**Background**
We build complete products for a large consumer-electronics company, which sells them under its own name and reopens the price every year. It wants a folding mini camera quadcopter for travellers and first-time pilots: small enough for a coat pocket, and light enough for the class with the fewest rules.

**Goals**
- Fly for half an hour in still air, drawing 34 W on average from a 7.7 V battery.
- Give at least twice its weight in thrust.
- Hold the picture steady while the body leans 30 degrees forward or sideways and its heading wobbles by 15 degrees. Look straight down in hover.
- Hover hands-off, outdoors and indoors.
- Unfold and change batteries by hand. Change propellers without special tools.

**Constraints**
- 1,000,000 a year.
- Under 250 g ready to fly, with battery and card: the limit of the class.
- Folded, at most 155 x 90 x 65 mm, propellers included.
- Air from 0 to 40 °C.
- Takes off from and lands on flat ground, with the camera clear of it.
- The camera has a 1/2.3 inch sensor and an 83 degree field, for which the customer's picture software is tuned.
- Takes a USB-C plug with an overmould of 12.35 x 6.5 mm, and a microSD card of 15 x 11 x 1 mm.
- Radio link at 2.4 and 5.8 GHz.
- Works cost of 95 US dollars with one battery and without the controller, falling 3 % a year.

The maker has machining, presswork, foundry, rubber and plastics shops, board assembly, welding and finishing. Its suppliers cover composites, forgings, glass, textiles, magnets, motors, springs, cells and fasteners.

---

**What 250 grams leaves for flying**

I plan for 246 g of pieces, so each rotor carries 0.246 x 9.81 / 4 = 0.60 N in hover. Two pouch cells of 3.85 V and 2.25 Ah hold 17.3 Wh. At 34 W that is 0.51 h, or just over 30 minutes, with the pack run empty. The cells already weigh 70 g. A tenth more capacity would add 7 g and break the mass limit, so the time has to come from the propellers.

A 119 mm propeller needs an ideal 2.8 W to lift 0.60 N. One of 100 mm needs 19 % more, which brings the aircraft to about 39 W and 26 minutes. The larger one wins. It hovers at 8,500 rpm and 6 mN m, or 5.3 W at the shaft.

At 13,000 rpm the thrust rises with the square of speed to about 1.4 N. The motor then gives 14 mN m, or 19 W. At 2,600 rpm per volt that speed takes 5 V, which leaves 2.7 V for the winding, the driver and a tired battery. The motors drive directly and without position sensors, which saves parts and leads.

**Four arms beside one narrow body**

Rotor centres must stand about 130 mm apart lengthways, so that front and rear discs clear each other by about 10 mm in plan. That takes arms of about 68 mm. Folded end to end along the body, they would need 156 mm before any hinge is added. Side by side at one height, two 20 mm motor cups on each side of a 44 mm waist would make 124 mm. Both break the limits.

So the arms pass at two heights. The front pair swings back on vertical hinges, high on the shoulders. The rear pair turns over on level hinges and lies below, with its motors upside down. The price is an order of use: the front arms must open first, because their legs stand behind the rear hinges.

**Keeping an open arm open**

Lift hardly turns a vertical hinge, but the motor's reaction does. It pushes each front arm toward closed with up to 14 N mm, and the rotor's lean of 3.2 degrees across the arm adds 1.4 N x sin 3.2° x 68.6 mm, or about 5 N mm. A 20 N spring presses a ridge onto a 35 degree flank at 3.2 mm radius. With grease friction that gives about 33 N mm toward the stop.

At the rear, lift itself presses the arm onto its stop: 1.4 N at 56 mm is about 78 N mm, or 19 N where lug and rib meet. An 11 N spring gives about 16 N mm there, against an estimated 8 N mm from the arm's own weight when the rotors stand; the rest is for handling. The grooves lie past both stops, so the ridge never settles and keeps pressing.

All four hinges share one acetal follower. Each detent is a greased cartridge that is closed on the bench. The front post is moulded. The rear pivot is die-cast aluminium, because it must be hollow for the leads, hold two small threads and run in reamed bores with 0.05 mm of play.

**Moulded arms, not carbon tubes**

Carbon tubes would be stiffer for their weight, but each needs bonded ends and a motor seat, and the front ones a leg. At a million a year and 95 dollars, one moulding in 30 % glass-filled nylon does all of that. The arms are channels, open on the inner side for the mould and the wiring, and closed by bonded covers.

The blades are of the same nylon. Each weighs about 1.1 g with its centre 26 mm from the rotor's axis, and pulls outward with about 50 N at 13,000 rpm. Each swings on a hardened shoulder screw, folds along the body and is flung open by its own pull.

**A body built round the battery**

The battery slides out through a door in the tail. An opening in the roof would need no slide-way, but the motor board and the satellite receiver want that place: one close to the motor leads, the other with a clear view of the sky. The flight and video board lies under the battery, above a heat sink and the belly vents.

Frame, top shell, cover and door are PC-ABS with walls of about 1 mm, drafted for the mould. The nose grilles are stamped steel, because their 0.35 mm webs are finer than plastic fills. The cells have 1.5 mm over them to swell. A moulded tongue latches the pack, so no spring or metal catch is needed.

For hands-off hover there is an 18 mm satellite antenna under the roof, and a downward camera with infrared ranging in the belly. The radio antennas stand in the front legs, away from the boards.

**Holding the picture still**

Three small brushless motors turn the camera directly, in the order pan, roll, tilt. Their ranges are 20 degrees each way, 35 each way, and from 110 down to 35 up. Each is rated at 1 mN m. The largest steady load is estimated at under 0.2 mN m, still to be measured. All axes share one hub, one shaft and one bearing size, and the propeller motors use that bearing too.

The gimbal, about 20 g, rides on four silicone balls of 0.3 N/mm each. It bounces at √(1200 / 0.02) / 2π = 39 Hz, against 142 Hz from the rotors. About a twelfth of that shake gets through.

**Wires past seven moving joints**

The front leads pass beside the hinge in a sleeve. Opening draws about 15 mm from a slack loop beside the battery bay. The rear leads run through the 2.1 mm bore of the pivot; three leads of 0.8 mm make a bundle of 1.7 mm. The camera's fine wires go through the hollow gimbal shafts, and the roll and tilt motors' leads hang in loops outside them. A film on each side of the bay keeps the cables off the sliding battery.

**Putting it together, and taking it apart**

After the nose grilles come the arms, while the frame is open and their leads can be laid in. Then come the films, the board carrier, the gimbal and the motor board. The main board, heat sink and bottom cover close the belly. The satellite board and the battery follow, then the top shell with the front arms swung open, and the blades last.

Four screws from below release the top shell. Arm covers and caps are bonded with a soft adhesive and are prised off to change a motor.

**Against the brief**

- *Folded size:* met, within 139 x 81 x 59 mm of the 155 x 90 x 65 mm allowed.
- *Mass:* not met as drawn, and to be weighed. In PC-ABS of 1.2 g/cm³ the pieces would make 247 g, and leads, card and adhesive add an estimated 4.4 g, which is over the limit. The PC-ABS is therefore a light grade of 1.14 g/cm³, which brings it to about 249 g. That leaves only 1 g for the boards' other sockets and small components, which aren't drawn. Those will weigh more, so boards and mouldings must lose the difference, at some cost in stiffness; how much has to be worked out from a full parts list.
- *Half an hour at 34 W and 7.7 V:* not met once charge is kept for landing; to be tested. The sum works only with an empty pack and leaves no reserve, and a pack that runs out lets the aircraft fall. The flight controller therefore lands it by itself at 10 % of charge. That is 1.7 Wh, or 3 minutes at 34 W, and coming down from 120 m at 2 m/s takes one. About 27 minutes are left to fly. The 34 W is to be measured too: the shafts take 21 W in hover, which leaves 13 W for losses and electronics. Whether the tenth is enough in a cold or old pack is to be tested. A bigger pack breaks the mass limit, so would the buyer accept a shorter flight?
- *Thrust:* 4 x 1.4 / 2.4 = 2.3 times the weight on paper; to be tested, also in air of 40 °C, where the throttle limit may take it below twice.
- *Camera angles:* met for 30 degrees of lean, 15 of heading and straight down: the most they take is 30 of 35 degrees up, 30 of 35 in roll, 17 of 20 in pan and 90 of 110 down. At full forward lean, though, the nose shows: the top of a 4:3 picture looks up at about 58 degrees to the body, and the nose's edge stands at about 54. The nose must be cut back or the camera moved forward; how far is to be worked out, then tested.
- *Camera and sensor:* met by the chosen module (1/2.3 inch, 83 degrees).
- *Ground clearance:* met with the camera level in roll, by about 2 mm at any tilt once the front hinges' play is taken up. A cheek then touches the ground at about 29 degrees of roll, so the flight controller holds the gimbal's roll axis level while the ranging shows less than 0.3 m.
- *0 to 40 °C:* to be tested. The motor drivers are the weak spot, at an estimated 120 °C of their 125 at full throttle in still air. If one stops, the aircraft falls, so the flight controller reads their temperature and eases the throttle from 115 °C on, which costs thrust on hot days. If that falls below twice the weight, the motor board needs a heat spreader, which isn't in the model yet.
- *Hands-off hover and radio link:* provided for; to be tested.
- *Unfolding, battery and propellers:* met, with the front arms first. A front arm leaves its stop at about 1 N at its motor and a rear arm at less, the door opens at about 6 N, and one cross-head screw holds each blade.
- *Plug and card:* met. The USB-C socket and the card holder stand under the main board's tail. The body is flat round the socket, whose mouth lies 0.3 mm inside, so that the plug's overmould seats. The card slot is 12.6 mm wide, for a card of 11 mm.
- *Cost:* not costed, nor are the yearly 3 % and the tools for 1,000,000 a year; all have to be worked out before release. The moulded arms, shared follower, common bearing, like gimbal motors and sensorless drive serve it.

I haven't yet put the weight saving in boards and mouldings or the change for the camera's view into the model that follows, and both hold up the release. So do the tests of the self-landing and the throttle limit, which are settings of the flight controller and have no shape there.

design.py (build123d, millimetres) builds the pieces and their assembly, and ends with product, the parts list, where each made piece names the folder of its shop programs. Its other words: bodies: what moves as one, the first standing still; joins: how the copies of a body hold; joints: a tree, each at 0 in the pose drawn; after: joints that move first; holds_by: the pair that keeps a setting, or hand, or load; stops: copies that meet at the end of a range; followers: pushed along until they touch; springs: their two ends; cables: drawn only; order: each copy with the way it comes from, and how far; show: about six seconds of the product at work; comes_out: pulls right out; limbs: a latch, tab or flap that bends as part of its piece; yearly: how many are made in a year; spec: the ratings, loads, sizes and flows of such a product; drives: what moves each axis; tools: tool points with their payload; balances: it walks, flies, swims or balances. Part 1 of 4:

FILE: design.py
"""Folding mini camera quadcopter, drawn folded. The nose points to -x, and the left side is -y."""
import functools
import math

from build123d import *


def tan(degrees):
    return math.tan(math.radians(degrees))


def polar(radius, degrees):
    return radius * math.cos(math.radians(degrees)), radius * math.sin(math.radians(degrees))


def paired(places):
    return [(p[0], side * p[1], *p[2:]) for p in places for side in (-1, 1)]


WALL, THIN = 1.0, 0.9  # shells; ribs, covers, plates and the battery's case
DRAFT, SHUT_OFF = 1.0, 3.0  # of walls; of edges along which the mould's halves shut on each other
CORNER = 0.6  # radius inside, where walls meet
SEAM, GLUE = 0.1, 0.03  # gap between shells; bond line
SCREW_D, SCREW_L, SCREW_HEAD, SCREW_HEAD_H = 1.4, 4.0, 2.6, 0.5  # thread-forming body screw
PILOT, CLEAR, COUNTERBORE, BOSS = 1.15, 1.6, 3.0, 3.2

# Body. Roof rows: x, crown z, crease z, crease y, side y, shoulder z.
ROOF = [(-72, 45.3, 44.4, 18.2, 27.2, 42.2), (-67, 47.2, 46.3, 18.3, 27.8, 43.9), (-60, 49.2, 48.1, 18.5, 28.8, 45.6),
        (-53, 50.5, 49.2, 18.7, 29.8, 46.7), (-38, 52.1, 50.4, 19, 31.7, 47.9), (-22, 52.9, 51, 19, 32.7, 48.3),
        (-5, 53.1, 51.3, 19, 33, 48.4), (25, 52.6, 51, 18.5, 33, 47.5), (48, 51.6, 50.3, 17.3, 33, 46.1), (55, 51, 49.8, 17, 33, 45.4),
        (61, 49.4, 48.3, 17, 33, 43.9), (65.5, 45.6, 44.5, 17, 33, 40.1), (68.3, 38.5, 37.4, 17, 33, 33), (69.8, 30, 28.9, 17, 33, 24.5)]
SHOULDER_R = 3.0
BELLY, COVER_SEAM, WAIST_SEAM, NOSE_SEAM, LIP_SEAM = 6.3, 15.0, 27.0, 41.0, 45.0  # heights
WAIST, STEP_X = 22.2, 1.6  # half width; where the top shell's rim steps down behind the front hinges
UPPER_PLAN = [(-71.4, 0, 58), (-67.3, 18.5, 4.5), (-47.9, 35.1), (-11.3, 35.1), (1.3, WAIST, 0.5), (32, WAIST, 40), (47.5, 19.95, 40), (66.2, 19.8, 2), (69.8, 0, 60)]
LIP = [(44.9, -0.08, 5), (45.7, 0.12, 25), (46.3, 0.62, 48), (47, 1.5, 52), (48.2, 3, 52)]  # the rounded edge of the nose: z, inset, slope
HAUNCH_PLAN = [(27, 21), (43.5, 31.9, 4), (57, 31.3, 3.5), (66, 18.6)]  # rear shoulders
HAUNCH_EDGE, HAUNCH_ROOT = (32, 29.8), (19, 34.8)  # y, z
WING = [(29.5, [(-66.2, 0, 50), (-62.4, 15.6, 2), (-53.4, 23.4, 5), (-36, 28.2, 50), (-21, 31.4, 30), (-9.2, 32.3, 1), (1.2, 21.2)]),
        (NOSE_SEAM, [(-69.7, 0, 56), (-65.7, 17.4, 1.6), (-51.5, 29.9, 4), (-36, 32, 60), (-21, 32.7, 60), (-9.3, 33.1, 1), (1.3, 21.9)]),
        (46, [(-71.1, 0, 58), (-67, 18.3, 1.5), (-53.2, 30, 4), (-36, 32.1, 60), (-21, 32.8, 60), (-9.3, 33.2, 1), (1.3, 22)])]
CHIN = [(-72, 45), (-66, 39.3, 6), (-56, 33.2, 14), (-39, 31.3, 60), (-12, 30.8), (5, 30.8)]
BELLY_PLAN = [(-45, 18.8), (57, 18.8, 12), (65, 16.1, 3.5), (68, 0, 50)]
WAIST_PLAN = [(-45, WAIST), (58, WAIST, 12), (66.1, 19.4, 3.5), (69.7, 0, 60)]
PORT_FACE = 66.25  # the tail is flat under the door, 0.3 behind the USB-C mouth, so that a plug's 12.35 x 6.5 overmould seats
SKIRT_EDGE = [(-22.6, 4.5), (-32.6, 26.5, 8), (-40, 31.9)]
BULKHEAD_X = -13.3
GIMBAL_BAY = [(-58.6, 11.5, 3), (-50, 20.3, 5), (BULKHEAD_X - 0.6, 20.3)]
CHIN_NOTCH, GUARD_RIB = (-16.6, 7.7), (-19.6, 9.1)  # where the gimbal guard hooks on
BAY_FLOOR, FLOOR_T, BAY_HALF, TAIL_HALF = 19.5, 1.1, 20.0, 18.45  # battery bay
FACET = Plane((-67, -18.3, 0), x_dir=(*polar(1, -40.5), 0), z_dir=(*polar(1, -130.5), 0))  # left nose facet: along it, up, outward
GRILLE_DEPTH, GRILLE_WINDOW = 5.6, (10.4, 18.0, 37.6)  # from, to, sill
GRILLE_T, GRILLE_CELL, GRILLE_WEB = 0.2, 1.25, 0.35
NOSE_SCREW, TAIL_SCREW, TAIL_SCREW_Z = (-30, 26), (59, 21.9), 27.5
SIDE_VENT = (36, 49, 44.8, 46.8)
ROOF_RIBS = (-48, -37, -17, 19, 32)
DOOR_PIN, PIN_D, DOOR_PIN_L, DOOR_SWEEP, DOOR_OPEN = (56.9, 47.4), 1.2, 3.0, 4.5, 90
DOOR_LUG = (3.9, 1.9, 2.4)  # its tail ahead of the pin, depth under it, width
DOOR_CATCH_Y, DOOR_CATCH_X, DOOR_BARB = 9.9, 60.7, 0.6  # two catches, which let go at about 6 N
DOOR_LIP = (7, 0.8)  # the finger lip, which also stops the shut door: half width, depth
PILLARS, CARRIER_Z = paired([(-7, 19.3), (29.5, 19.3)]), 39.0
LINER, LINER_Y, LINER_H, LINER_T, LINER_RIB_X = (-8.2, 58), 17.7, 19.3, 0.25, 13  # a film on each side of the bay walls the cables off from the battery
BOARD_SCREWS = paired([(2, 13.6), (32.5, 13.6)])
COVER_SCREWS = paired([(-10, 16.4), (54.5, 15.2)])
COVER_SCREW_Z = 18.9
FRONT_DAMPER, REAR_DAMPER = (-62.2, 9.5), (-17.5, 11)
BELLY_VENTS, BELLY_VENT = (3.6, 15.5, 27.3), (3.2, 26.5)
FLANK_VENTS, FLANK_VENT_Z = ((2, 15.3), (16.5, 29.8)), (9.3, 10.8)
BUTTON_AT, BUTTON, BUTTON_ROOT, SWITCH_H = (-6.7, -8.4), (7.8, 10.4), 7, 1.6
LIGHTS, LIGHT_D, LIGHT_HOLE = [(BUTTON_AT[0], 4.15 * k - 1.2) for k in range(4)], 1.1, 1.4
SENSOR_X, SENSOR_EYE_Y, SENSOR_EYE_D, SENSOR_LENS_D = 40.6, 7.2, 6.2, 3.0
FOOT_Y, FOOT_Z = 15.6, 3.8
USB_Y, USB_SHELL, CARD_Y, CARD_SLOT = -6.6, (9.0, 3.3), 5.8, (12.0, 1.7)  # USB-C receptacle and microSD holder
TAIL_LIGHT_X, TAIL_LIGHT = 59.5, (3.4, 10.0)
MAIN_BOARD_Z, MAIN_BOARD_T = 15.0, 0.8
LATCH_X = 63.8  # where the battery's barb catches
GATE_RELIEF = (2.4, 0.7)  # room for what is left of a gate: half width, depth
HOUSINGS_END = 65.6  # of the frame beside the door, at the waist

# Folding axes, on the left side
HINGE, FRONT_OPEN = (-16, -27.6), 117
LEDGE_Z, PLATE_Z, POST_SCREW_X, POST_SEAT, POST_FLANGE = 35.15, 44.75, 5.6, 32.1, 1.2
KNUCKLE_R, FRONT_INNER = 5.3, 4.8
JOURNAL_D, STEM_D, PLAY = 6.4, 3.8, 0.2
PIVOT_AT, PIVOT_TURN, REAR_OPEN = (49.35, -26.5, 20.2), -30, 174
PIVOT = Plane(PIVOT_AT, x_dir=(*polar(1, PIVOT_TURN), 0), z_dir=(*polar(1, PIVOT_TURN - 90), 0))  # along the frame's face, up, outward
PIVOT_SCREW_X, BARREL_D, BARREL_L, PIVOT_WALL = 6.1, 8.4, 5.9, 3.3

# Motor, measured up from its seat in the arm
CUP_RIM, CUP_WEB, CUP_END, CUP_POCKET_R, CAP_R = 5.0, -1.0, -2.6, 8.5, 8.3
MOTOR_SCREW_R, MOTOR_SCREW_L, MOTOR_THREAD, MOTOR_PITCH = 5.2, 3.0, 1.6, 0.35  # M1.6
BELL_D, BELL_Z0, BELL_Z1 = 18.5, 5.5, 12.0
BLADE_PITCH_R, SPOKE_HOLE_R, SPOKE_HOLE_D = 5.0, 7.3, 1.0

# Front arm, from its hinge. Rows: x, outer y, bottom z, top z outside, top z inside.
FRONT_BEAM = [(-7, -5.3, 35.4, 45.9, 47.5), (10, -5.3, 35.4, 45.9, 47.5), (30, -5.3, 36.7, 46.2, 47.6), (50, -5.4, 38.2, 46.5, 47.6),
              (55, -6.1, 38.4, 46.5, 47.5), (58, -7.2, 38.3, 46.5, 47.4), (61, -9, 38.2, 46.4, 47.3), (64, -10.3, 38.2, 46.3, 47.2)]
FRONT_MID, KNUCKLE_TOP, CAM_Z = 40.0, 44.6, 37.0
FRONT_CUP, FRONT_CUP_R, FRONT_SEAT_Z, FRONT_LEAN = (68.6, -2.5), 10.0, 40.8, (4.2, 3.2)
FRONT_CHANNEL = [(4.9, 36.4, 43.5, 43.6), (16, 36.7, 43.5, 43.6), (20, 37.05, 43.5, 43.7), (25.5, 37.5, 45.1, 46.4), (52, 39.4, 45.5, 46.4), (57.6, 39.9, 43.6, 44.2), (61.5, 40.4, 43.4, 43.8)]  # x, floor, ceiling deep in and at the mouth
FRONT_RIBS, REAR_RIBS = (28, 45), (8, 28)  # under the covers
LEG_TURN = -15
LEG = [(3, 4.6, 8.55, 4.3), (35.2, 7.75, 12.95, 4.82), (FRONT_MID, 8.2, 13.6, 4.9), (46, 8.2, 13.3, 4.7)]  # z, front, back, half width
GUSSET = (4.65, 37.7)  # under the cup, over the leaning leg: front, z
LEG_TOP, LEG_RECESS, LEG_BLEND = [(8.4, 47), (15, 41.6)], 0.5, 5  # the leg's sloping top: x, z; the depth of its recess; the radius to the cup
CAP_FLAT, LEG_DRAW = 4.2, 16.5  # the leg's hollow flares, so that it draws along the arm

# Rear arm, from the pivot face. Rows: along the face, outer side, depth under the axis; the beam runs at 30 degrees to the face.
REAR_HALF, REAR_GAP, REAR_INNER_Y, REAR_OUTER_Y = 6.25, 1.55, -22.8, -32.0
REAR_BEAM = [(-59.5, -41.2, 6.25), (-52, -37.4, 6.25), (-46, -33.1, 6.2), (-38, -28.3, 5.7), (-20, -17.9, 5.7), (-14.5, -15, 5.9), (-10, -13.4, 6.2),
             (-6, -12.6, 6.25), (0, -12.1, 6.25), (7.5, -11.4, 6.25)]
REAR_CUP, REAR_CUP_R, REAR_SEAT_Z = (-17.6, -30.5), (9.9, 9.1), 17.9
REAR_CHANNEL = [(-10.9, 15.55), (38.6, 15.55), (38.6, 25.3), (0.5, 25.3), (-7, 18.4), (-10.9, 17.6)]
HEAD_D, HEAD_FLATS, HEAD_END, ARM_SCREW_OUT, ARM_SCREW_SEAT = 9.2, 8.4, 7.0, 5.0, 5.4

# Detents: each fold has a greased cartridge that is closed on the bench, and all four share the follower
FOLLOWER_H, FOLLOWER_BORE, FOLLOWER_LUG = 1.2, 4.2, (3.95, 1.3)  # its two lugs: outer radius, width
CAM_LIFT, CAM_FLANK, CAM_ROOT = 0.6, 35, 4.4  # the grooves: depth, angle, and the diameter that they end at
FRONT_SPRING, REAR_SPRING = (5.5, 0.7, 4.85, 7.1), (6.0, 0.6, 3.65, 6.3)  # outer diameter, wire, fitted and free length: 20 N and 11 N
# The grooves lie so many degrees past both stops: the follower stays on their flank, and presses the arm home with 33 and 16 N mm.
FRONT_OVERRUN, REAR_OVERRUN = 7, (180 - REAR_OPEN) / 2
FRONT_LIFT, REAR_LIFT = (round(JOURNAL_D / 2 * math.sin(math.radians(overrun)) * tan(CAM_FLANK), 2) + 0.02 for overrun in (FRONT_OVERRUN, REAR_OVERRUN))
RETAINER, RETAINER_BITE, RETAINER_SLOT = (6.4, 0.25), 0.12, (0.6, 2.5)  # diameter, thickness; its teeth's interference; width, outer radius
PIVOT_BORES, PIVOT_PLAY, PIVOT_END, WIRE_BORE = (6.8, 4.0), 0.05, -7.3, 2.1  # reamed for journal and stem
PIVOT_GROOVE, PIVOT_CLIP_D, PIVOT_CLIP_T = 3.2, 7.0, 0.6  # a DIN 6799 clip
STOP_LUG, STOP_LUG_R, STOP_R, STOP_Z = 40, 4.75, 5.05, 2.9

# Blade rows: span, leading edge y and z, trailing edge y and z, thickness; z from the bell's top. The root flares into the hub.
BLADE = [(1.2, 2.5, 3.3, -2.5, 2.1, 4.2), (4, 3.9, 3.9, -3.7, 1.7, 1.9), (8, 5.5, 4.8, -5.9, 1, 1.35), (13, 6.3, 5.5, -7.7, 0.6, 1.25), (20, 6.3, 5.5, -8.6, 0.7, 1.15),
         (30, 5.6, 5.1, -8.4, 1.3, 1.05), (42, 4.5, 4.7, -6.4, 2.3, 0.95), (54.5, 2.8, 4.5, -2.8, 3.6, 0.9)]
BLADE_EDGE, BLADE_CAMBER = 0.82, 0.045
HUB_D, HUB_H, SHOULDER_D, BLADE_HEAD_D, BLADE_HEAD_H = 6.2, 5.8, 3.2, 4.1, 1.0
BLADE_SWING = (-125, 126)  # from outstretched, until it meets the other blade
FRONT_ROTOR, REAR_ROTOR, BLADE_FOLD = 81.7 - LEG_TURN, 72, (95, -90)  # as folded: each bell's turn on its seat, and each blade's on the bell

# Inside the propeller motors
BEARING_BORE, BEARING_D, BEARING_W, BEARING_LAND = 2.0, 5.0, 1.5, 4.2  # size 682
LEAD_IN, BEARING_SEAT = 0.15, BEARING_D - 0.01
BASE_D, BASE_T, BASE_NECK, STATOR_BORE, BASE_TOP = 13.8, 1.8, 7.0, 6.2, 9.5
STATOR_D, STATOR_Z, STATOR_H = 15.0, 5.9, 3.0
RING_BORE, MAGNET_SEAT, MAGNET_Z, CAP_Z = 17.3, 17.0, 5.8, 10.0
SHAFT_END, SHAFT_PRESS, CLIP_GROOVE, CLIP_T = -1.25, 2.02, 1.5, 0.4  # groove for a DIN 6799 clip
THREAD_BLANK = MOTOR_THREAD - 0.65 * MOTOR_PITCH
BLADE_THREAD_L, CROSS = 2.0, (1.9, 0.45, 0.7)  # the recess: span, width, depth

# Gimbal
PAN_X, TILT_X, GIMBAL_Z, TILT_POSE = -42.0, -48.3, 19.0, 7
CHEEK_D, CHEEK_IN, CHEEK_OUT = 15.2, 10.55, 15.6
YOKE_HALF, YOKE_FRONT, YOKE_BACK = 6.2, 12.1, 15.2  # from the tilt axis
CAMERA = [(-9.3, 9, 6, 3), (-7, 9.7, 7.1, 2.6), (-4, 10.15, 7.85, 1.9), (0, 10.28, 8.15, 1.4), (7, 10.36, 8.25, 1.4)]  # x, half width, half height, corner
CAMERA_SIDE, CAMERA_BACK = 2.6, 9.0
WINDOW, BEZEL, GLASS_T, LENS_D = (17.8, 11.8, 2.9), 0.85, 0.7, 9.4
# Its three motors are alike: sizes from the hub's flange toward the rotor
FLANGE_D, FLANGE_T, GIMBAL_BORE, GIMBAL_TUBE, GIMBAL_ROTOR_D, GIMBAL_ROTOR_END, GIMBAL_SHAFT_END = 13.3, 1.0, 12.6, 3.6, 12.2, 4.4, 5.3
GIMBAL_STATOR_D, GIMBAL_STATOR_Z, OUTER_BEARING_Z, SHAFT_BORE, SHAFT_HEAD, LEAD_HOLE = 10.0, 0.9, -0.6, 1.35, (2.8, 0.3), (4.9, 1.25)
TILT_FLANGE_Y, ROLL_FLANGE_X, PAN_FLANGE_Z = 13.0, TILT_X + YOKE_BACK + GIMBAL_ROTOR_END, 40.6
PAN_ARM_BACK, BASE_Z = -26.0, 43.4
DAMPER_D, DAMPER_WALL, DAMPER_WAIST, DAMPER_NECK, DAMPER_COLLAR, DAMPER_EAR = 5.8, 0.55, 2.0, 2.4, 4.3, 6.4  # its necks in the frame and in the gimbal's base
PAN_RANGE, ROLL_RANGE, TILT_RANGE = 20, 35, (-110, 35)
STOP_MARGIN, ROLL_MARGIN, PAN_RIB, STOP_PIN_L = 4, 2, 1.4, 5.0  # each axis meets hard stops so many degrees past its range
ROLL_LUG = (7.4, 9.3, 1.4)  # the roll stops: inner and outer radius, width
SHAFT_SLEEVE, LEAD_SLEEVE = (1.3, 1.2), (1.2, 1.1)  # they line the holes that the leads pass
GYRO_BOARD, GYRO_X = 9.0, 5.8 + GLUE  # on the back of the camera's sensor board
GIMBAL_BOARD_Z, GIMBAL_BOARD_SCREWS = 45.4, paired([(-27, 7)])

# Boards and battery
BOARD_T = 0.8
MOTOR_BOARD, MOTOR_BOARD_Z, MOTOR_BOARD_SCREWS = (19.5, 51.3, 16.4), 42.4, [(22.5, 0), *paired([(48.3, 13.2)])]  # from, to, half width
SAT_BOARD, SAT_BOARD_Z, SAT_BOARD_SCREWS = (-13.5, 17.5, 15.3), 44.0, paired([(-10.7, 12.5), (14.7, 12.5)])
GIMBAL_BOARD = (-39.5, -20.6, 9.8)
MAIN_BOARD = [(-11.8, 12.8, 0.6), (-5.6, 12.8, 0.6), (-5.6, 16.4, 0.6), (50.6, 16.4, 0.6), (50.6, 13.2, 0.6), (63.3, 13.2, 0.6), (64.9, 11.2, 0.6)]
PATCH_X, PATCH, PATCH_FEED, IMU_X, IMU_BOARD, IMU_Z = 2.0, (18.0, 2.0), -1.7, -4.0, 11.0, 41.3
CHIP_X, CHIP, PAD_T, PAD_SQUEEZE = 17.0, (12.0, 1.2), 1.0, 0.2
SINK_Z, SINK_T, FIN_Z, SINK_WAIST = 11.5, 1.05, 9.4, 10.3
SHIELD = (14, 30, 8, 1.8)  # from, to, half width, height
PACK, PACK_Z, PACK_SEAM = (BULKHEAD_X + WALL + 0.02, 59.9, 17.3), (BAY_FLOOR + 0.05, 38.8), 29.0
CELL, CELL_X = (66.0, 32.0, 7.9), -11.0  # 1.5 mm stay free over the two cells, for 9 % of swelling
HOOD, PACK_BOARD_X, BOARD_TAB = (52.0, 9.4, 43.4), 56.9, 8.2  # the hood: front, half width, top; the board's tab: half width
LATCH_ROOT, LATCH_HALF, PADDLE = 55.05, 6.5, (62.4, 66.8, 32)  # the latch's paddle: front, end of its lip, top
PACK_PANEL, PANEL_HALF, PULL_LIP = (59.05, 60.25), 7.8, 63.5  # the lid's rear panel: from, to; its half width at the seam; the end of the lip over it
CONTACT_Z, CONTACTS = 40.7, [2 * k - 5 for k in range(6)]
ANTENNA = (4.4, 25.0, 0.6)
# Where cables meet the boards: the mouths of flat-cable sockets, and solder holes
LINK_Y, MOTOR_LINK_X, SAT_LINK_X, GIMBAL_LINK_X, CAMERA_LINK_X, SENSOR_LINK_X = 15.4, 23.8, 8.2, 16.6, 9.4, 46.5
SAT_LINK_Y, IMU_PADS_Y, ANTENNA_SOCKET, POWER_HOLES = 14.4, 4.2, (-3, 12.6), [(21.6, 14.6), (24.4, 14.6)]
DUCT_Y = LINER_Y + 0.7
GYRO_PADS_Y, GYRO_LANDS = 3.4, (-38.3, 7.2)  # the two ends of the camera gyro's four wires
MOTOR_HOLES = [[(x + 2.1 * n, -15) for n in range(3)] for x in (29.8, 38.6)]  # front left, rear left
CELL_TABS = [(25, -12), (25, 12), (33, 12), (33, -12)]  # z, y: minus and plus of the lower cell, then of the upper


# ---------------------------------------------------------------- shapes that the pieces share
def both(half):
    """A symmetric outline from its half at +y."""
    return [*half, *((p[0], -p[1], *p[2:]) for p in reversed(half) if p[1])]


def rect(x0, x1, y0, y1, radius=0):
    return [(x0, y0, radius), (x1, y0, radius), (x1, y1, radius), (x0, y1, radius)]


def inset(points, by):
    """The outline through (x, y, radius) corners, moved inward."""
    spots = [Vector(*p[:2]) for p in points]
    hand = math.copysign(1, sum(a.cross(b).Z for a, b in zip(spots, spots[1:] + spots[:1])))
    moved = []
    for k, (p, spot) in enumerate(zip(points, spots)):
        come, go = (spot - spots[k - 1]).normalized(), (spots[(k + 1) % len(spots)] - spot).normalized()
        a, b = Vector(-come.Y, come.X) * hand, Vector(-go.Y, go.X) * hand
        to = spot + (a + b) * (by / (1 + a.dot(b)))
        radius = max(p[2] - by * math.copysign(1, come.cross(go).Z * hand), 0.15) if p[2:] and p[2] else 0
        moved.append((to.X, to.Y, radius))
    return moved


def outline(points, z=0, on=Plane.XY):
    """A closed wire through (x, y, radius) corners, at height z over a plane."""
    spots = [on.from_local_coords((p[0], p[1], z)) for p in points]
    corners = []
    for k, (p, spot) in enumerate(zip(points, spots)):
        if p[2:] and p[2]:
            back, ahead = (spots[k - 1] - spot).normalized(), (spots[(k + 1) % len(spots)] - spot).normalized()
            half = math.acos(back.dot(ahead)) / 2
            reach = p[2] / math.tan(half)
            corners.append([spot + back * reach, spot + (back + ahead).normalized() * p[2] * (1 / math.sin(half) - 1), spot + ahead * reach])
        else:
            corners.append([spot])
    edges = []
    for corner, following in zip(corners, corners[1:] + corners[:1]):
        if len(corner) == 3:
            edges.append(Edge.make_three_point_arc(*corner))
        if (corner[-1] - following[0]).length > 1e-6:
            edges.append(Edge.make_line(corner[-1], following[0]))
    return Wire(edges)


def stack(levels, on=Plane.XY):
    """A ruled solid through (z, outline) levels."""
    return Solid.make_loft([outline(points, z, on) for z, points in levels], ruled=True)


def prism(points, z0, z1, draft=0, on=Plane.XY):
    """The outline at z0, drawn to z1 and narrowing by the draft."""
    if not draft:
        return Solid.extrude(Face(outline(points, z0, on)), on.z_dir * (z1 - z0))
    return stack([(z0, points), (z1, inset(points, abs(z1 - z0) * tan(draft)))], on)


def across(profile, half=45):
    """A side profile (x, z), drawn across the body."""
    return prism(profile, -half, half, on=Plane.XZ)


def block(x0, x1, y0, y1, z0, z1):
    return prism(rect(x0, x1, y0, y1), z0, z1)


def turned(profile, at=(0, 0), on=Plane.XY):
    """A (radius, z, corner radius) profile, revolved about a plane's normal."""
    centre = on.from_local_coords((*at[:2], 0))
    side = Plane(origin=centre, x_dir=on.x_dir, z_dir=-on.y_dir)
    return Solid.revolve(Face(outline(profile, on=side)), 360, Axis(centre, on.z_dir))


def post(at, d, z0, z1, draft=0, on=Plane.XY):
    """A round boss or hole, d across at z0 and narrowing toward z1."""
    return turned([(0, z0), (d / 2, z0), (d / 2 - abs(z1 - z0) * tan(draft), z1), (0, z1)], at, on)


def tube(outer, inner, z0, z1):
    return turned([(inner / 2, z0), (outer / 2, z0), (outer / 2, z1), (inner / 2, z1)])


def pilot(at, z0, z1, on=Plane.XY):
    """A hole for a thread-forming screw, with a lead-in at z0."""
    lead = math.copysign(0.2, z1 - z0)
    return turned([(0, z0 - lead), (PILOT / 2 + 0.2, z0 - lead), (PILOT / 2 + 0.2, z0), (PILOT / 2 + 0.02, z0 + lead), (PILOT / 2 - 0.02, z1), (0, z1)], at, on)


def even(rows, count):
    """Rows at even steps, on curves that pass through the given ones and never overshoot them."""
    steps = [math.hypot(b[0] - a[0], max(abs(v - u) for u, v in zip(a[1:], b[1:]))) for a, b in zip(rows, rows[1:])]
    rates = [[(v - u) / h for u, v in zip(a, b)] for a, b, h in zip(rows, rows[1:], steps)]
    slopes = [rates[0], *([2 * p * q / (p + q) if p * q > 0 else 0 for p, q in zip(a, b)] for a, b in zip(rates, rates[1:])), rates[-1]]
    out = []
    for i in range(count):
        s, k = i * sum(steps) / (count - 1), 0
        while k < len(steps) - 1 and s > steps[k]:
            s, k = s - steps[k], k + 1
        t, h = s / steps[k], steps[k]
        out.append([(1 + 2 * t) * (1 - t) ** 2 * a + t * (1 - t) ** 2 * h * p + t * t * (3 - 2 * t) * b + t * t * (t - 1) * h * q
                    for a, b, p, q in zip(rows[k], rows[k + 1], slopes[k], slopes[k + 1])])
    return out


def sides(shape):
    """A feature of the left side, with its twin on the right."""
    return [shape, shape.mirror(Plane.XZ)]


def moved(shape, place):
    return shape.moved(place.location if isinstance(place, Plane) else place)


# ---------------------------------------------------------------- body
def roof_section(x, crown, crease, crease_y, side_y, shoulder):
    """A crowned middle between two creases, and shoulders that roll off into the sides."""
    top, corner, foot = Vector(x, crease_y, crease), Vector(x, side_y - 0.25, shoulder), Vector(x, side_y + 1, 8)
    back, down = (top - corner).normalized(), (foot - corner).normalized()
    half = math.acos(back.dot(down)) / 2
    roll = [corner + back * SHOULDER_R / math.tan(half), corner + (back + down).normalized() * SHOULDER_R * (1 / math.sin(half) - 1), corner + down * SHOULDER_R / math.tan(half)]
    other = lambda p: Vector(p.X, -p.Y, p.Z)
    return Wire([Edge.make_three_point_arc(other(top), (x, 0, crown), top), Edge.make_line(top, roll[0]), Edge.make_three_point_arc(*roll), Edge.make_line(roll[2], foot),
                 Edge.make_line(foot, other(foot)), Edge.make_line(other(foot), other(roll[2])), Edge.make_three_point_arc(*map(other, roll[::-1])), Edge.make_line(other(roll[0]), other(top))])


@functools.cache
def roof(wall=0.0):
    rows, sections = even(ROOF, 34), []
    for k, (x, crown, crease, crease_y, side_y, shoulder) in enumerate(rows):
        a, b = rows[max(k - 1, 0)], rows[min(k + 1, len(rows) - 1)]
        slope = math.atan2(b[1] - a[1], b[0] - a[0])
        down = 1.1 * wall * math.cos(slope)
        sections.append(roof_section(x + wall * math.sin(slope), crown - down, crease - down * 0.85, crease_y, side_y - wall, shoulder - down * 0.7))
    return Solid.make_loft(sections)


@functools.cache
def upper_hull(wall=0.0):
    """The body above its waist, or the room at that depth under its skin."""
    low = 17 - wall
    with BuildPart() as hull:
        add(prism(inset(both(UPPER_PLAN), 1.1 * wall - (WAIST_SEAM - low) * tan(DRAFT)), low, 56, DRAFT))
        add(roof(wall), mode=Mode.INTERSECT)
    return hull.part


def over_lip(wall=0.0):
    """What rounds off the edge of the nose."""
    plan = inset(both([*UPPER_PLAN[:3], (-30, 36)]), (LIP_SEAM - WAIST_SEAM) * tan(DRAFT))
    levels = [(z - polar(wall, slope)[1], by + polar(wall, slope)[0]) for z, by, slope in LIP]
    return block(-75, -50, -35, 35, levels[0][0] + 0.02, levels[-1][0] - 0.02) - Solid.make_loft([outline(inset(plan, by), z) for z, by in levels])


@functools.cache
def haunches(wall=0.0):
    """The two rear shoulders as one low, gabled solid."""
    (edge_y, edge_z), (root_y, root_z) = HAUNCH_EDGE, HAUNCH_ROOT
    slope = (root_z - edge_z) / (edge_y - root_y)
    gable = both([(20, 36), (edge_z - slope * 4 - wall * 1.1, 36), (root_z + slope * 4 - wall * 1.1, root_y - 4)])
    with BuildPart() as haunch:
        add(prism(inset(both(HAUNCH_PLAN), wall), WAIST_SEAM - 1 - wall, 40, 2))
        add(prism([(y, z) for z, y in gable], 20, 70, on=Plane.YZ), mode=Mode.INTERSECT)
        fillet([e for e in haunch.edges() if e.bounding_box().min.Z > WAIST_SEAM + 1 and abs(e.center().Y) > root_y + 1], CORNER)
    return haunch.part


def roof_room():
    """Inside the top shell, rounded where the roof meets the waist's walls."""
    with BuildPart() as room:
        add(upper_hull(WALL))
        fillet([e for e in room.edges() if (box := e.bounding_box()).min.Z > NOSE_SEAM and box.min.X > HINGE[0] and e.center().X < DOOR_PIN[0] and abs(e.center().Y) > TAIL_HALF], CORNER)
    return room.part - over_lip(WALL)


def step_x(z):
    """The seam behind the front hinges leans"""
    return STEP_X + (PLATE_Z - z) * tan(SHUT_OFF)


def behind_step(gap, z0):
    return across([(step_x(z0) - gap, z0), (4, z0), (4, 47), (step_x(47) - gap, 47)], 60)


def top_rim(drop=0.0):
    """All that lies under the top shell's rim."""
    return across([(-90, -10), (-90, LIP_SEAM - drop), (-54.2 - drop, LIP_SEAM - drop, 3.5), (-51.4 - drop, NOSE_SEAM - drop), (-24.4 - (PLATE_Z - NOSE_SEAM) * tan(SHUT_OFF) + drop, NOSE_SEAM - drop),
                   (-24.4 + drop, PLATE_Z + 0.1 - drop, 1), (STEP_X - drop, PLATE_Z + 0.1 - drop, 0.4), (step_x(WAIST_SEAM) - drop, WAIST_SEAM - drop), (90, WAIST_SEAM - drop), (90, -10)], 60)


def door_field(gap=0.0):
    """The part of the tail that is the door: its top edge dives under the roof as it opens."""
    x, z = DOOR_PIN
    with BuildPart() as field:
        add(post(DOOR_PIN, 2 * (DOOR_SWEEP - gap), gap - TAIL_HALF, TAIL_HALF - gap, on=Plane.XZ))
        add(across(rect(x - 1 + gap, 75, BAY_FLOOR, 56), TAIL_HALF - gap))
    return field.part


def side_vent():
    x0, x1, z0, z1 = SIDE_VENT
    return prism(rect(x0, x1, z0, z1, 0.9), 18, 45, -3, Plane.XZ)


def roof_inside():
    """Ribs and screw bosses under the roof."""
    ribs = [prism(rect(x - 0.57, x + 0.57, -34, 34), 54, 49.3 - max(0, -x - 30) / 15, DRAFT / 2) for x in ROOF_RIBS]
    bosses = [post(at, BOSS + 0.3, 54, NOSE_SEAM, DRAFT / 2) for at in paired([NOSE_SCREW])]
    tail = [post(at, BOSS + 0.2, 37, TAIL_SCREW_Z, DRAFT / 2) for at in paired([TAIL_SCREW])]
    return [s for part in ribs + bosses for s in (part & upper_hull(WALL / 2)).solids()] + [s for part in tail for s in (part & haunches(WALL / 2)).solids()]


def door_stop(steel=False):
    """A block inside the side wall: the tail of the door's lug swings down against it. With steel: the tapered pin that forms its top."""
    (x, z), (tail, depth, width) = DOOR_PIN, DOOR_LUG
    plan, top = rect(x + depth + 0.02, x + depth + 2.4, -TAIL_HALF - 0.5, width + 0.1 - TAIL_HALF), z - depth - 0.6
    return prism(plan, top - 0.5, 56, -SHUT_OFF) if steel else prism(plan, z - tail - 0.9, top)


def make_top_shell():
    with BuildPart() as shell:
        add([upper_hull() - over_lip(), haunches()])
        add([roof_room(), haunches(WALL)], mode=Mode.SUBTRACT)
        add([top_rim(), door_field()], mode=Mode.SUBTRACT)
        add([*roof_inside(), *sides(door_stop())])
        add([pilot(at, NOSE_SEAM, NOSE_SEAM + 4) for at in paired([NOSE_SCREW])], mode=Mode.SUBTRACT)
        add([pilot(at, TAIL_SCREW_Z, TAIL_SCREW_Z + 3.8) for at in paired([TAIL_SCREW])], mode=Mode.SUBTRACT)
        add([*sides(side_vent()), post(DOOR_PIN, PIN_D + 0.1, -25, 25, on=Plane.XZ)], mode=Mode.SUBTRACT)
    return shell.part


def door_sill(x):
    return BAY_FLOOR + 0.15 + (x - DOOR_CATCH_X) * tan(0.7)


def door_lug():
    """Ear and stop tail, which run on down the door as a rib."""
    (x, z), (tail, depth, width) = DOOR_PIN, DOOR_LUG
    profile = [(x - tail, z - depth, 0.3), (x + 5.6, z - depth - 0.09), (x + 8.2, z - 10), (x + 12, z - 10.1), (x + 12, z + 2.2), (x - 1, z + 1.9, 2), (x - tail, z + 0.2, 0.6)]
    return across(profile, 20) & prism(rect(0.13 - TAIL_HALF, width + 0.2 - TAIL_HALF, 30, 60), x + 11, x - 5, 0.6, Plane.YZ) & upper_hull(WALL / 2)


def catch_plan():
    return prism(rect(DOOR_CATCH_Y - 1.6, DOOR_CATCH_Y + 1.6, 0, 25), 68, DOOR_CATCH_X - 2, SHUT_OFF, Plane.YZ)


def door_catch():
    """A tongue with a barb: 30 degrees going in, 45 coming out."""
    x, z = DOOR_CATCH_X, door_sill(DOOR_CATCH_X + DOOR_BARB)
    profile = [(x - 0.6, z + THIN), (x - 0.6, z + 0.35 - DOOR_BARB), (x, z - DOOR_BARB), (x + DOOR_BARB, z), (67.7, door_sill(67.7)), (67.7, z + THIN + 0.09)]
    return across(profile, 20) & catch_plan()


def door_lip():
    """Its back is relieved over the frame's gate."""
    (half, depth), (relief_half, relief) = DOOR_LIP, GATE_RELIEF
    lip = prism(rect(-half, half, BAY_FLOOR + 0.15 - depth, BAY_FLOOR + 0.6, 0.3), PORT_FACE + 0.06, 70, on=Plane.YZ) & upper_hull(0.05)
    return lip - prism(rect(-relief_half, relief_half, BAY_FLOOR - 2, BAY_FLOOR + 2), PORT_FACE, PORT_FACE + 0.06 + relief, SHUT_OFF, Plane.YZ)


def make_door():
    with BuildPart() as door:
        add(upper_hull())
        add(upper_hull(WALL), mode=Mode.SUBTRACT)
        add(door_field(0.12), mode=Mode.INTERSECT)
        add(prism(rect(0.13 - TAIL_HALF, TAIL_HALF - 0.13, 10, 60), DOOR_PIN[0] + 11, 50, 0.6, Plane.YZ) + block(DOOR_PIN[0] + 11, 75, -20, 20, 10, 60), mode=Mode.INTERSECT)
        add(across([(55, 10), (55, door_sill(55)), (75, door_sill(75)), (75, 10)]), mode=Mode.SUBTRACT)
        add([*sides(door_lug()), *sides(door_catch()), door_lip()])
        add(post(DOOR_PIN, PIN_D + 0.05, -25, 25, on=Plane.XZ), mode=Mode.SUBTRACT)
    return door.part


@functools.cache
def wing_hull(wall=0.0):
    """The tray under the nose and the front shoulders."""
    with BuildPart() as wing:
        add(stack([(z, inset(both(plan), wall * 1.05)) for z, plan in WING]))
        add(across(inset([*CHIN, (5, 50), (-72, 50)], wall * 1.2)), mode=Mode.INTERSECT)
    return wing.part


@functools.cache
def lower_hull(wall=0.0):
    """The body under its waist."""
    lean = (WAIST - BELLY_PLAN[0][1]) / (WAIST_SEAM - BELLY)
    with BuildPart() as hull:
        add(stack([(BELLY + wall, inset(both(BELLY_PLAN), wall * (1 - lean))), (WAIST_SEAM, inset(both(WAIST_PLAN), wall))]))
        fillet(hull.edges().group_by(Axis.Z)[0].filter_by(lambda e: e.center().X > -40), 2.2 - wall)
        add(across([(PORT_FACE - wall + (z - COVER_SEAM) * tan(DRAFT / 2), z) for z in (0, 30)] + [(80, 30), (80, 0)]), mode=Mode.SUBTRACT)
    return hull.part


def on_pivot(along, out):
    """A point of the plan, from its place on the left pivot face."""
    return tuple(PIVOT.from_local_coords((along, 0, out)))[:2]


def pivot_housings():
    """Plan of the frame between the two pivot faces."""
    return both([(x, -y, r) for (x, y), r in ((on_pivot(-12, 0), 0), (on_pivot(8.9, 0), 0.8), ((HOUSINGS_END, -19.4), 0))])


def housings_end(z):
    return HOUSINGS_END - (WAIST_SEAM - z) * tan(SHUT_OFF)


def hinge_slot():
    """Room for the left knuckle: its slanted front wall stops the open arm, and a pad at its rear the folded one."""
    x, y = HINGE
    nose, back, pad = x + KNUCKLE_R / math.cos(math.radians(FRONT_OPEN + 90)) - 0.02, 0.1 - WAIST, y + FRONT_INNER + 0.02
    plan = [(nose - 18 * tan(FRONT_OPEN - 90), y - 18), (nose, y), (nose + 0.2, back, 4), (-4, back), (-3, pad), (3, pad), (3, y - 18)]
    flare = 24 * tan(0.6)
    return prism(plan, 30, 50) & prism([(1 - WAIST, LEDGE_Z + 0.05), (1 - WAIST, PLATE_Z - 0.05), (y - 18, PLATE_Z - 0.05 + flare), (y - 18, LEDGE_Z + 0.05 - flare)], -40, 5, on=Plane.YZ)


def wire_notch():
    return prism(rect(-10.5, -5, 40.2, 43.4, 0.8), 20.3, 23, -DRAFT, Plane.XZ)


def shoulder():
    """The ledge, the wall and the ribbed plate round the left hinge slot."""
    x, y = HINGE
    inner = 1.4 - WAIST
    inside = [(-23, -27.3), (-22.8, inner, 4.5), (STEP_X + 1, inner)]
    with BuildPart() as part:
        add(prism([(-27.4, -36), *inside, (STEP_X + 1, -36)], 31.2, NOSE_SEAM - 0.4, DRAFT / 2) & wing_hull(WALL / 2))
        add(prism([(-25, -31), *inside, (STEP_X + 1, -WAIST), (-1.6, -WAIST), (-9.5, -31)], 31.2, PLATE_Z + WALL, DRAFT / 2) - block(-1.7, 3, -30, -15, PLATE_Z - 0.03, 50))
        add(post((x - POST_SCREW_X, y), 6.6, 31.2, POST_SEAT + 1.3, DRAFT) & wing_hull(WALL / 2))
        add([post(HINGE, STEM_D + 2.2, PLATE_Z, PLATE_Z + 2.4, DRAFT), block(x - 6, x + 8, y - 0.5, y + 0.5, PLATE_Z, PLATE_Z + 2.3)])
        add([block(x + u - 0.5, x + u + 0.5, y, inner - 0.3, PLATE_Z, PLATE_Z + 2.3) for u in (-2, 2, 6)])
    return part.part


def scoop():
    """The air inlet in the left nose facet, open toward the top shell."""
    a, b, sill = GRILLE_WINDOW
    mouth = [(0.6, 2), (3.8, -5.6, 1), (12.4, -10.3, 5), (b + 0.6, -8, 2), (b + 0.9, 2)]
    throat = [(a - 1, 47), (a - 0.8, sill + 1.3, 0.5), (a + 4.4, sill - 0.8, 1), (b + 0.2, sill - 0.6, 0.5), (b + 0.4, 47)]
    lean = Plane(FACET.from_local_coords((0, LIP_SEAM, 0.3)), x_dir=FACET.x_dir, z_dir=FACET.z_dir + Vector(0, 0, -0.27))
    return Solid.make_loft([outline(mouth, on=lean), outline(throat, -GRILLE_DEPTH, FACET)], ruled=True)


def grille_outline(top):
    a, b, sill = GRILLE_WINDOW
    return [(a - 0.1, top), (a, sill + 1.8, 0.5), (a + 4.5, sill, 1), (b - 0.4, sill + 0.2, 0.5), (b - 0.3, top)]


def scoop_block():
    a, b, _ = GRILLE_WINDOW
    plan = [(-2.2, 1), (a - 2.1, -GRILLE_DEPTH - WALL), (b + 1.5, -GRILLE_DEPTH - WALL), (b + 2.2, 1)]
    return prism([tuple(FACET.from_local_coords((u, 0, out)))[:2] for u, out in plan], 45.5, 30, -DRAFT / 2) & wing_hull(WALL / 2)


def bay_room():
    """The battery bay, with the cable ducts along its sides and the wells behind the pivot faces."""
    well = [on_pivot(-7.2, -PIVOT_WALL), on_pivot(7.4, -PIVOT_WALL), (59.2, -24), (59, -TAIL_HALF - 0.2), (on_pivot(-7.2, -PIVOT_WALL)[0], -TAIL_HALF - 0.2)]
    plan = [(BULKHEAD_X + WALL, BAY_HALF), (41.5, BAY_HALF), (43, TAIL_HALF), (63, TAIL_HALF), (64, TAIL_HALF - 0.05), (85, TAIL_HALF - 0.05)]
    ducts = stack([(z, rect(-5 - by / 4, 40 + by / 4, -BAY_HALF - by, BAY_HALF + by)) for z, by in ((BAY_FLOOR + CORNER + 0.1, -0.05), (WAIST_SEAM, 0.75), (CARRIER_Z, 0.86))])
    bay = prism(both(plan), BAY_FLOOR, 50, -DRAFT / 2)
    corners = [e for e in bay.edges() if e.center().X < 40 and e.center().Z < 49]
    return [bay.fillet(CORNER, corners), ducts, *sides(prism(well, COVER_SEAM + 1.25, 35, -DRAFT / 2)),
            prism(rect(well[-1][0] - 0.05, 59.1, -19.2, 19.2), BAY_FLOOR, 35, -DRAFT / 2)]


def board_room():
    """Under the battery floor."""
    plan = [(BULKHEAD_X + WALL, 19.15), (41.5, 19.15), (43.4, TAIL_HALF - THIN), (60, TAIL_HALF - THIN), (64.1, 16.2), (PORT_FACE - WALL - 0.05, 10.7)]
    room = prism(both(plan), COVER_SEAM - 1, BAY_FLOOR - FLOOR_T, DRAFT)
    return room.fillet(CORNER, [e for e in room.edges().group_by(Axis.Z)[-1] if not 0 < e.center().X < 40])  # the cable ways run along its sides


def floor_windows():
    windows = [rect(x0, x1, -half, half, 1.8) for x0, x1, half in ((-10, 10.5, 11.2), (13, 33, 11.2), (35.3, 51.3, 14), (53.5, 57.4, 11.2))]
    windows += [rect(x0, x1, y0, y1, 0.6) for x0, x1 in ((-4.5, -0.8), (5.8, LINER_RIB_X - 0.9), (LINER_RIB_X + 0.9, 27.4)) for y0, y1 in ((-19.6, -16), (16, 19.6))]  # cable ways
    windows += [rect(LATCH_X - 2.6, LATCH_X + 0.25, -LATCH_HALF - 0.3, LATCH_HALF + 0.3)]
    windows += [rect(DOOR_CATCH_X - 1.1, DOOR_CATCH_X + DOOR_BARB - 0.14, y - 1.9, y + 1.9) for y in (-DOOR_CATCH_Y, DOOR_CATCH_Y)]
    return [prism(points, BAY_FLOOR - FLOOR_T - 0.1, BAY_FLOOR + 0.1) for points in windows]


def liner_pads():
    """What the left liner is bonded to: the pillars, a rib that also locates the top shell, and two pads; behind it, a rib that leads the battery in."""
    face, end, foot = -LINER_Y - GLUE, LINER[1], BAY_FLOOR - 0.3
    tall = [rect(x - 1.3, x + 1.3, y, face) for x, y in PILLARS[::2]]
    low = [rect(42.6, 44.6, -19.2, face), [(end - 0.9, face), (end + 0.1, face), (end + 0.1, face + LINER_T + 0.05), (end + 1.2, face + LINER_T + 0.05), (end + 4.5, -TAIL_HALF - 0.3), (end - 0.9, -TAIL_HALF - 1.3)]]
    rib = across([(LINER_RIB_X - 0.78, foot), (LINER_RIB_X + 0.78, foot), (LINER_RIB_X + 0.6, CARRIER_Z), (LINER_RIB_X - 0.6, CARRIER_Z)])
    rib &= prism([(face, foot), (face - (CARRIER_Z - foot) * tan(DRAFT / 2), CARRIER_Z), (-19.6, CARRIER_Z), (WALL + 0.2 - WAIST, WAIST_SEAM + 1.2), (WALL + 0.15 - WAIST, WAIST_SEAM - 1), (-BAY_HALF - 0.3, foot)], 0, 20, on=Plane.YZ)
    return [*(prism(pad, foot, CARRIER_Z, DRAFT / 2) for pad in tall), *(prism(pad, foot, WAIST_SEAM - SEAM, DRAFT / 2) for pad in low), rib]


def ahead_of_skirt():
    return across([*SKIRT_EDGE, (-40, 60), (-90, 60), (-90, 4.5)])

def gimbal_room():
    """Between the skirts and through the tray, ahead of the bulkhead and round its two ribs."""
    (rib_x, rib_y), floor, rib_top = GUARD_RIB, BELLY + 1.25, WAIST_SEAM + 4
    with BuildPart() as room:
        add([lower_hull(WALL), block(-70, 0, -30, 30, WAIST_SEAM - 1, 51)])
        add(prism(both(GIMBAL_BAY), floor, 50, -DRAFT / 2), mode=Mode.INTERSECT)
        add(sides(prism(rect(rib_x, BULKHEAD_X + 0.3, -rib_y - 0.9, -rib_y + 0.9), BELLY + 0.5, rib_top, DRAFT / 2)), mode=Mode.SUBTRACT)
        boxes = [(e, e.bounding_box()) for e in room.edges()]
        fillet([e for e, box in boxes if (box.min.X > BULKHEAD_X - 1 and box.min.Z < rib_top - 1) or (box.max.Z < floor + 0.1 and box.min.X > rib_x - 1)], CORNER)
    return room.part


def gate_groove():
    """The bulkhead steps forward round the battery's two gates: the swelling on its front, and the groove in its back."""
    half, depth = GATE_RELIEF
    floor = PACK[0] - depth
    return (prism(rect(floor - WALL - 0.4, BULKHEAD_X, -half - WALL, half + WALL, 0.3), BELLY + WALL, CARRIER_Z - 2, DRAFT / 2),
            prism(rect(floor, PACK[0] + 1, -half, half, CORNER), PACK_SEAM - 2, CARRIER_Z, -DRAFT / 2))


def lug_slots(z0, z1, play=0.1, reach=0.15, turn=0):
    """The way of the cam follower's two lugs."""
    r, half = FOLLOWER_LUG[0] + reach, (FOLLOWER_LUG[1] + play) / 2
    return moved(block(-half, half, -r, r, z0, z1), Rot(0, 0, turn))


def frame_sockets():
    """What is cored from below: the hinge posts' seats, screw wells and the dampers' sockets."""
    x, y = HINGE
    left = [prism(rect(x - POST_SCREW_X - 2, x + POST_SCREW_X + 2, y - 2.2, y + 2.2, 2), 29, POST_SEAT, DRAFT), post(HINGE, JOURNAL_D + 0.4, 29, LEDGE_Z + 0.3, DRAFT / 2),
            moved(lug_slots(29, LEDGE_Z + 0.3, 0.3, turn=FRONT_OPEN / 2), Pos(x, y)), *(pilot((x + way * POST_SCREW_X, y), POST_SEAT, LEDGE_Z + 0.3) for way in (-1, 1))]
    wells = [post(at, COUNTERBORE + 0.2, 29, NOSE_SEAM - WALL, DRAFT / 2) for at in paired([NOSE_SCREW])] + [post(at, COUNTERBORE + 0.2, 14, TAIL_SCREW_Z - WALL, DRAFT / 2) for at in paired([TAIL_SCREW])]
    return [s for part in left for s in sides(part)] + wells + [post(at, 4.3, 33, CARRIER_Z, DRAFT) for at in paired([FRONT_DAMPER])]


def barrel_seat():
    """The pivot housing lies in a trough that is open to the top"""
    r = BARREL_D / 2 + 0.1
    foot, lean = r * tan(45 - SHUT_OFF / 2), (9 + r) * tan(SHUT_OFF)
    trough = prism([(-foot - lean, 9), (-foot, -r, r - 0.05), (foot, -r, r - 0.05), (foot + lean, 9)], 1, -BARREL_L - 0.03, on=PIVOT)
    return trough.split(Plane(PIVOT.from_local_coords((0, -r, 0)), z_dir=PIVOT.z_dir - Vector(0, 0, tan(SHUT_OFF))), Keep.BOTTOM)


HOUSING = PIVOT.location * Rot(0, 0, REAR_OPEN / 2)  # its stop rib stands opposite the middle of the arm's swing


def housing_holes():
    return [place for way in (1, -1) for place in pair(HOUSING * Pos(0, way * PIVOT_SCREW_X, 0))]


def make_frame(drilled=True):
    with BuildPart() as frame:
        # lower body, with the skirts beside the gimbal and the pivot housings
        add([lower_hull(), prism(rect(-45, STEP_X + 1, -WAIST, WAIST), WAIST_SEAM, 32.4, -DRAFT / 2)])
        add([ahead_of_skirt(), prism(rect(BULKHEAD_X + WALL, 80, -30, 30), COVER_SEAM, 0, -DRAFT / 2)], mode=Mode.SUBTRACT)
        add(prism(pivot_housings(), WAIST_SEAM, COVER_SEAM, DRAFT / 2) - across([(housings_end(10), 10), (70, 10), (70, 30), (housings_end(30), 30)]))
        add(block(STEP_X + 1.1, 80, -40, 40, WAIST_SEAM - SEAM / 2, 30), mode=Mode.SUBTRACT)
        add(prism(inset(both(HAUNCH_PLAN), WALL + 0.2), WAIST_SEAM - 0.15, WAIST_SEAM + 1.05))
        # nose tray with its air inlets
        add(wing_hull() - (wing_hull(WALL) & prism(rect(-80, -22.5, -40, 40), 20, 50, -DRAFT / 2)))
        add([s for part in sides(scoop_block()) for s in part.solids()])
        add([*sides(scoop()), *sides(prism(grille_outline(47), 0.5 - GRILLE_DEPTH, -GRILLE_DEPTH - 2, on=FACET))], mode=Mode.SUBTRACT)
        add([block(-80, 1.45, -40, 40, 40, 60) - top_rim(SEAM), block(-24.65, 5, -40, 40, NOSE_SEAM - SEAM - 0.02, 60), block(-20, 5, -21.2, 21.2, CARRIER_Z - 2, 60)], mode=Mode.SUBTRACT)
        # shoulders round the front hinges, then the rooms
        add(sides(shoulder()))
        add([*sides(hinge_slot()), *sides(wire_notch()), behind_step(0.25, WAIST_SEAM - SEAM / 2)], mode=Mode.SUBTRACT)
        add(gimbal_room(), mode=Mode.SUBTRACT)
        add([*bay_room(), board_room(), prism(rect(-30, CHIN_NOTCH[0], -CHIN_NOTCH[1], CHIN_NOTCH[1], 1), BELLY - 1, BELLY + 2)], mode=Mode.SUBTRACT)
        # ribs and bosses
        swelling, groove = gate_groove()
        add(swelling)
        add(groove, mode=Mode.SUBTRACT)
        add([post(at, BOSS - 0.2, CARRIER_Z, BAY_FLOOR - 0.3, -DRAFT / 2) for at in PILLARS])
        add(prism(rect(-10, 32, -LINER_Y - GLUE - 0.01, LINER_Y + GLUE + 0.01), BAY_FLOOR, CARRIER_Z + 1, -DRAFT / 2), mode=Mode.SUBTRACT)
        add([s for pad in liner_pads() for s in sides(pad)])
        add([post(at, BOSS, BAY_FLOOR - 0.3, MAIN_BOARD_Z + MAIN_BOARD_T, DRAFT) for at in BOARD_SCREWS])
        add([post(at, COUNTERBORE + 2, BAY_FLOOR - 0.3, COVER_SCREW_Z - WALL) for at in COVER_SCREWS])
        add([post(at, COUNTERBORE + 2.1, NOSE_SEAM, 31, -DRAFT / 2) & wing_hull(WALL / 2) for at in paired([NOSE_SCREW])])
        add(sides(prism(rect(NOSE_SCREW[0] - 0.6, NOSE_SCREW[0] + 0.6, -34, -NOSE_SCREW[1]), 31, NOSE_SEAM - 0.6, DRAFT / 2) & wing_hull(WALL / 2)))
        add([post(at, COUNTERBORE + 2.1, TAIL_SCREW_Z, COVER_SEAM + 0.3, -DRAFT / 2) for at in paired([TAIL_SCREW])])
        add(sides(prism(rect(TAIL_SCREW[0] - 2, TAIL_SCREW[0] + 1, -TAIL_SCREW[1], -TAIL_HALF - 0.05), COVER_SEAM + 0.5, WAIST_SEAM, DRAFT / 2)))
        add([post(at, 6.3, CARRIER_Z + THIN, 33, -DRAFT) & wing_hull(WALL / 2) for at in paired([FRONT_DAMPER])])
        # holes
        add([*frame_sockets(), *floor_windows(), *sides(barrel_seat())], mode=Mode.SUBTRACT)
        add([post(at, COUNTERBORE + 1, TAIL_SCREW_Z, 30) for at in paired([TAIL_SCREW])] + [post(at, COUNTERBORE, COVER_SCREW_Z, BAY_FLOOR + 0.1) for at in COVER_SCREWS], mode=Mode.SUBTRACT)
        add([post(at, CLEAR, 17, 42) for at in paired([NOSE_SCREW, TAIL_SCREW])] + [post(at, CLEAR, 17, BAY_FLOOR) for at in COVER_SCREWS], mode=Mode.SUBTRACT)
        add([pilot(at, CARRIER_Z, CARRIER_Z - 3.7) for at in PILLARS] + [pilot(at, MAIN_BOARD_Z + MAIN_BOARD_T, BAY_FLOOR + 0.1) for at in BOARD_SCREWS], mode=Mode.SUBTRACT)
        add([post(at, DAMPER_NECK, CARRIER_Z - 1, CARRIER_Z + 2) for at in paired([FRONT_DAMPER])], mode=Mode.SUBTRACT)
        add([post(at, 3.4, WAIST_SEAM - 0.5, WAIST_SEAM + 2) for at in paired([on_pivot(0, ARM_SCREW_OUT)])], mode=Mode.SUBTRACT)
        add([post(at, STEM_D + PLAY, PLATE_Z - 1, PLATE_Z + 3) for at in paired([HINGE])], mode=Mode.SUBTRACT)
        if drilled:  # they lie aslant to the mould's slides and are drilled
            add([moved(post((0, 0), PILOT, 0.5, -PIVOT_WALL - 0.3), place) for place in housing_holes()], mode=Mode.SUBTRACT)
    return frame.part


def liner_outline():
    """x along the bay, y upward."""
    return rect(*LINER, 0, LINER_H, 1)


def make_bay_liner():
    with BuildPart() as liner:
        add(prism(liner_outline(), 0, LINER_T))
    return liner.part


def stadium(at, length, width):
    """An oblong with round ends, its length across the body."""
    return rect(at[0] - width / 2, at[0] + width / 2, at[1] - length / 2, at[1] + length / 2, width / 2 - 0.01)


def vent_ramps(lift):
    """The ramps that lead to the belly vents; with a lift, their back inside the cover."""
    width, length = BELLY_VENT
    return [stack([(BELLY - 0.01 + lift / 2, rect(x - width / 2 - 0.7 - lift, x + 8.4 + lift, -length / 2 - 1.2 - lift, length / 2 + 1.2 + lift, 1.2)),
                   (BELLY + 1 + lift, rect(x - width / 2 - 0.1 - lift, x + width / 2 + 0.3 + lift, -length / 2 - 0.2 - lift, length / 2 + 0.2 + lift, 0.8))]) for x in BELLY_VENTS]


def tail_ports():
    """For the USB-C receptacle's shell and the card, with a notch for the nail that draws the card."""
    def port(y, half, deep, radius):
        sill, flare = MAIN_BOARD_Z - deep, (deep + 3) * tan(SHUT_OFF)
        mouth = prism([(y - half, sill, radius), (y + half, sill, radius), (y + half + flare, sill + deep + 3), (y - half - flare, sill + deep + 3)], 62, 72, on=Plane.YZ)
        return mouth & across([(60, sill - 1), (PORT_FACE, sill - 1), (PORT_FACE + (19 - sill) * tan(SHUT_OFF), 18), (60, 18)])

    return [*(port(y, wide / 2 + 0.3, high + 0.3, 1) for y, (wide, high) in ((USB_Y, USB_SHELL), (CARD_Y, CARD_SLOT))), port(CARD_Y, 3.5, CARD_SLOT[1] + 1.5, 1.5)]


def flank_vents():
    return [prism(rect(x0, x1, *FLANK_VENT_Z, 0.7), 17.5, 45, -3, Plane.XZ) for x0, x1 in FLANK_VENTS]


def make_bottom_cover():
    width, length = BELLY_VENT
    foot = [(BELLY + 0.5, rect(48.5, 64, FOOT_Y - 2.6, FOOT_Y + 1.2, 1.5)), (FOOT_Z, rect(59.5, 63, FOOT_Y - 1.6, FOOT_Y, 0.7))]
    with BuildPart() as cover:
        add(lower_hull())
        add([lower_hull(WALL), block(-50, BULKHEAD_X + WALL + SEAM / 2, -30, 30, 0, 30), block(-50, 80, -30, 30, COVER_SEAM - SEAM / 2, 30)], mode=Mode.SUBTRACT)
        add([*vent_ramps(WALL), *sides(stack(foot)), prism(stadium((SENSOR_X, 0), 22.4, 8.6), BELLY + 0.3, BELLY - 0.4, 30)])
        add([post(at, BOSS - 0.1, COVER_SCREW_Z - WALL, BELLY + 0.7, -DRAFT / 2) for at in COVER_SCREWS])
        add(vent_ramps(0), mode=Mode.SUBTRACT)
        windows = [rect(x - width / 2, x + width / 2, -length / 2, length / 2, 0.7) for x in BELLY_VENTS]
        windows += [stadium(BUTTON_AT, BUTTON[1] + 0.3, BUTTON[0] + 0.3), stadium((TAIL_LIGHT_X, 0), TAIL_LIGHT[1] + 0.1, TAIL_LIGHT[0] + 0.1)]
        add([prism(points, BELLY - 1, BELLY + 2.2) for points in windows], mode=Mode.SUBTRACT)
        holes = [*((at, LIGHT_HOLE) for at in LIGHTS), ((SENSOR_X, 0), SENSOR_LENS_D + 0.1), *(((SENSOR_X, y), SENSOR_EYE_D + 0.1) for y in (-SENSOR_EYE_Y, SENSOR_EYE_Y))]
        add([post(at, d, BELLY - 1, BELLY + 2) for at, d in holes], mode=Mode.SUBTRACT)
        add([pilot(at, COVER_SCREW_Z - WALL, COVER_SCREW_Z - WALL - 4) for at in COVER_SCREWS], mode=Mode.SUBTRACT)
        dishes = [(0, SENSOR_LENS_D, 0.9), *((y, SENSOR_EYE_D, 0.4) for y in (-SENSOR_EYE_Y, SENSOR_EYE_Y))]
        add([post((SENSOR_X, y), d + 2 * flare, BELLY - 0.45, BELLY + 0.05, math.degrees(math.atan(flare / 0.5))) for y, d, flare in dishes], mode=Mode.SUBTRACT)
        add([*tail_ports(), *(s for vent in flank_vents() for s in sides(vent))], mode=Mode.SUBTRACT)
    return cover.part


def grille_cells():
    """Corners of the honeycomb's holes."""
    a, b, sill = GRILLE_WINDOW
    pitch = GRILLE_CELL + GRILLE_WEB
    centres = [((a + b) / 2 - 0.3 + (k - 2 + row % 2 / 2) * pitch, sill + 0.9 + row * pitch * 0.866) for row in range(4) for k in range(2 * (row == 0), 5 - row % 2)]
    return [[(u + du, z + dz) for du, dz in (polar(GRILLE_CELL / math.sqrt(3), 30 + 60 * k) for k in range(6))] for u, z in centres]


def grille_rim():
    a, b, sill = GRILLE_WINDOW
    return [(a - 0.7, LIP_SEAM - 0.6, 0.3), (a - 0.6, sill + 1.4, 0.4), (a + 4.2, sill - 0.5, 0.8), (b + 0.12, sill - 0.42, 0.4), (b + 0.2, LIP_SEAM - 0.6, 0.3)]
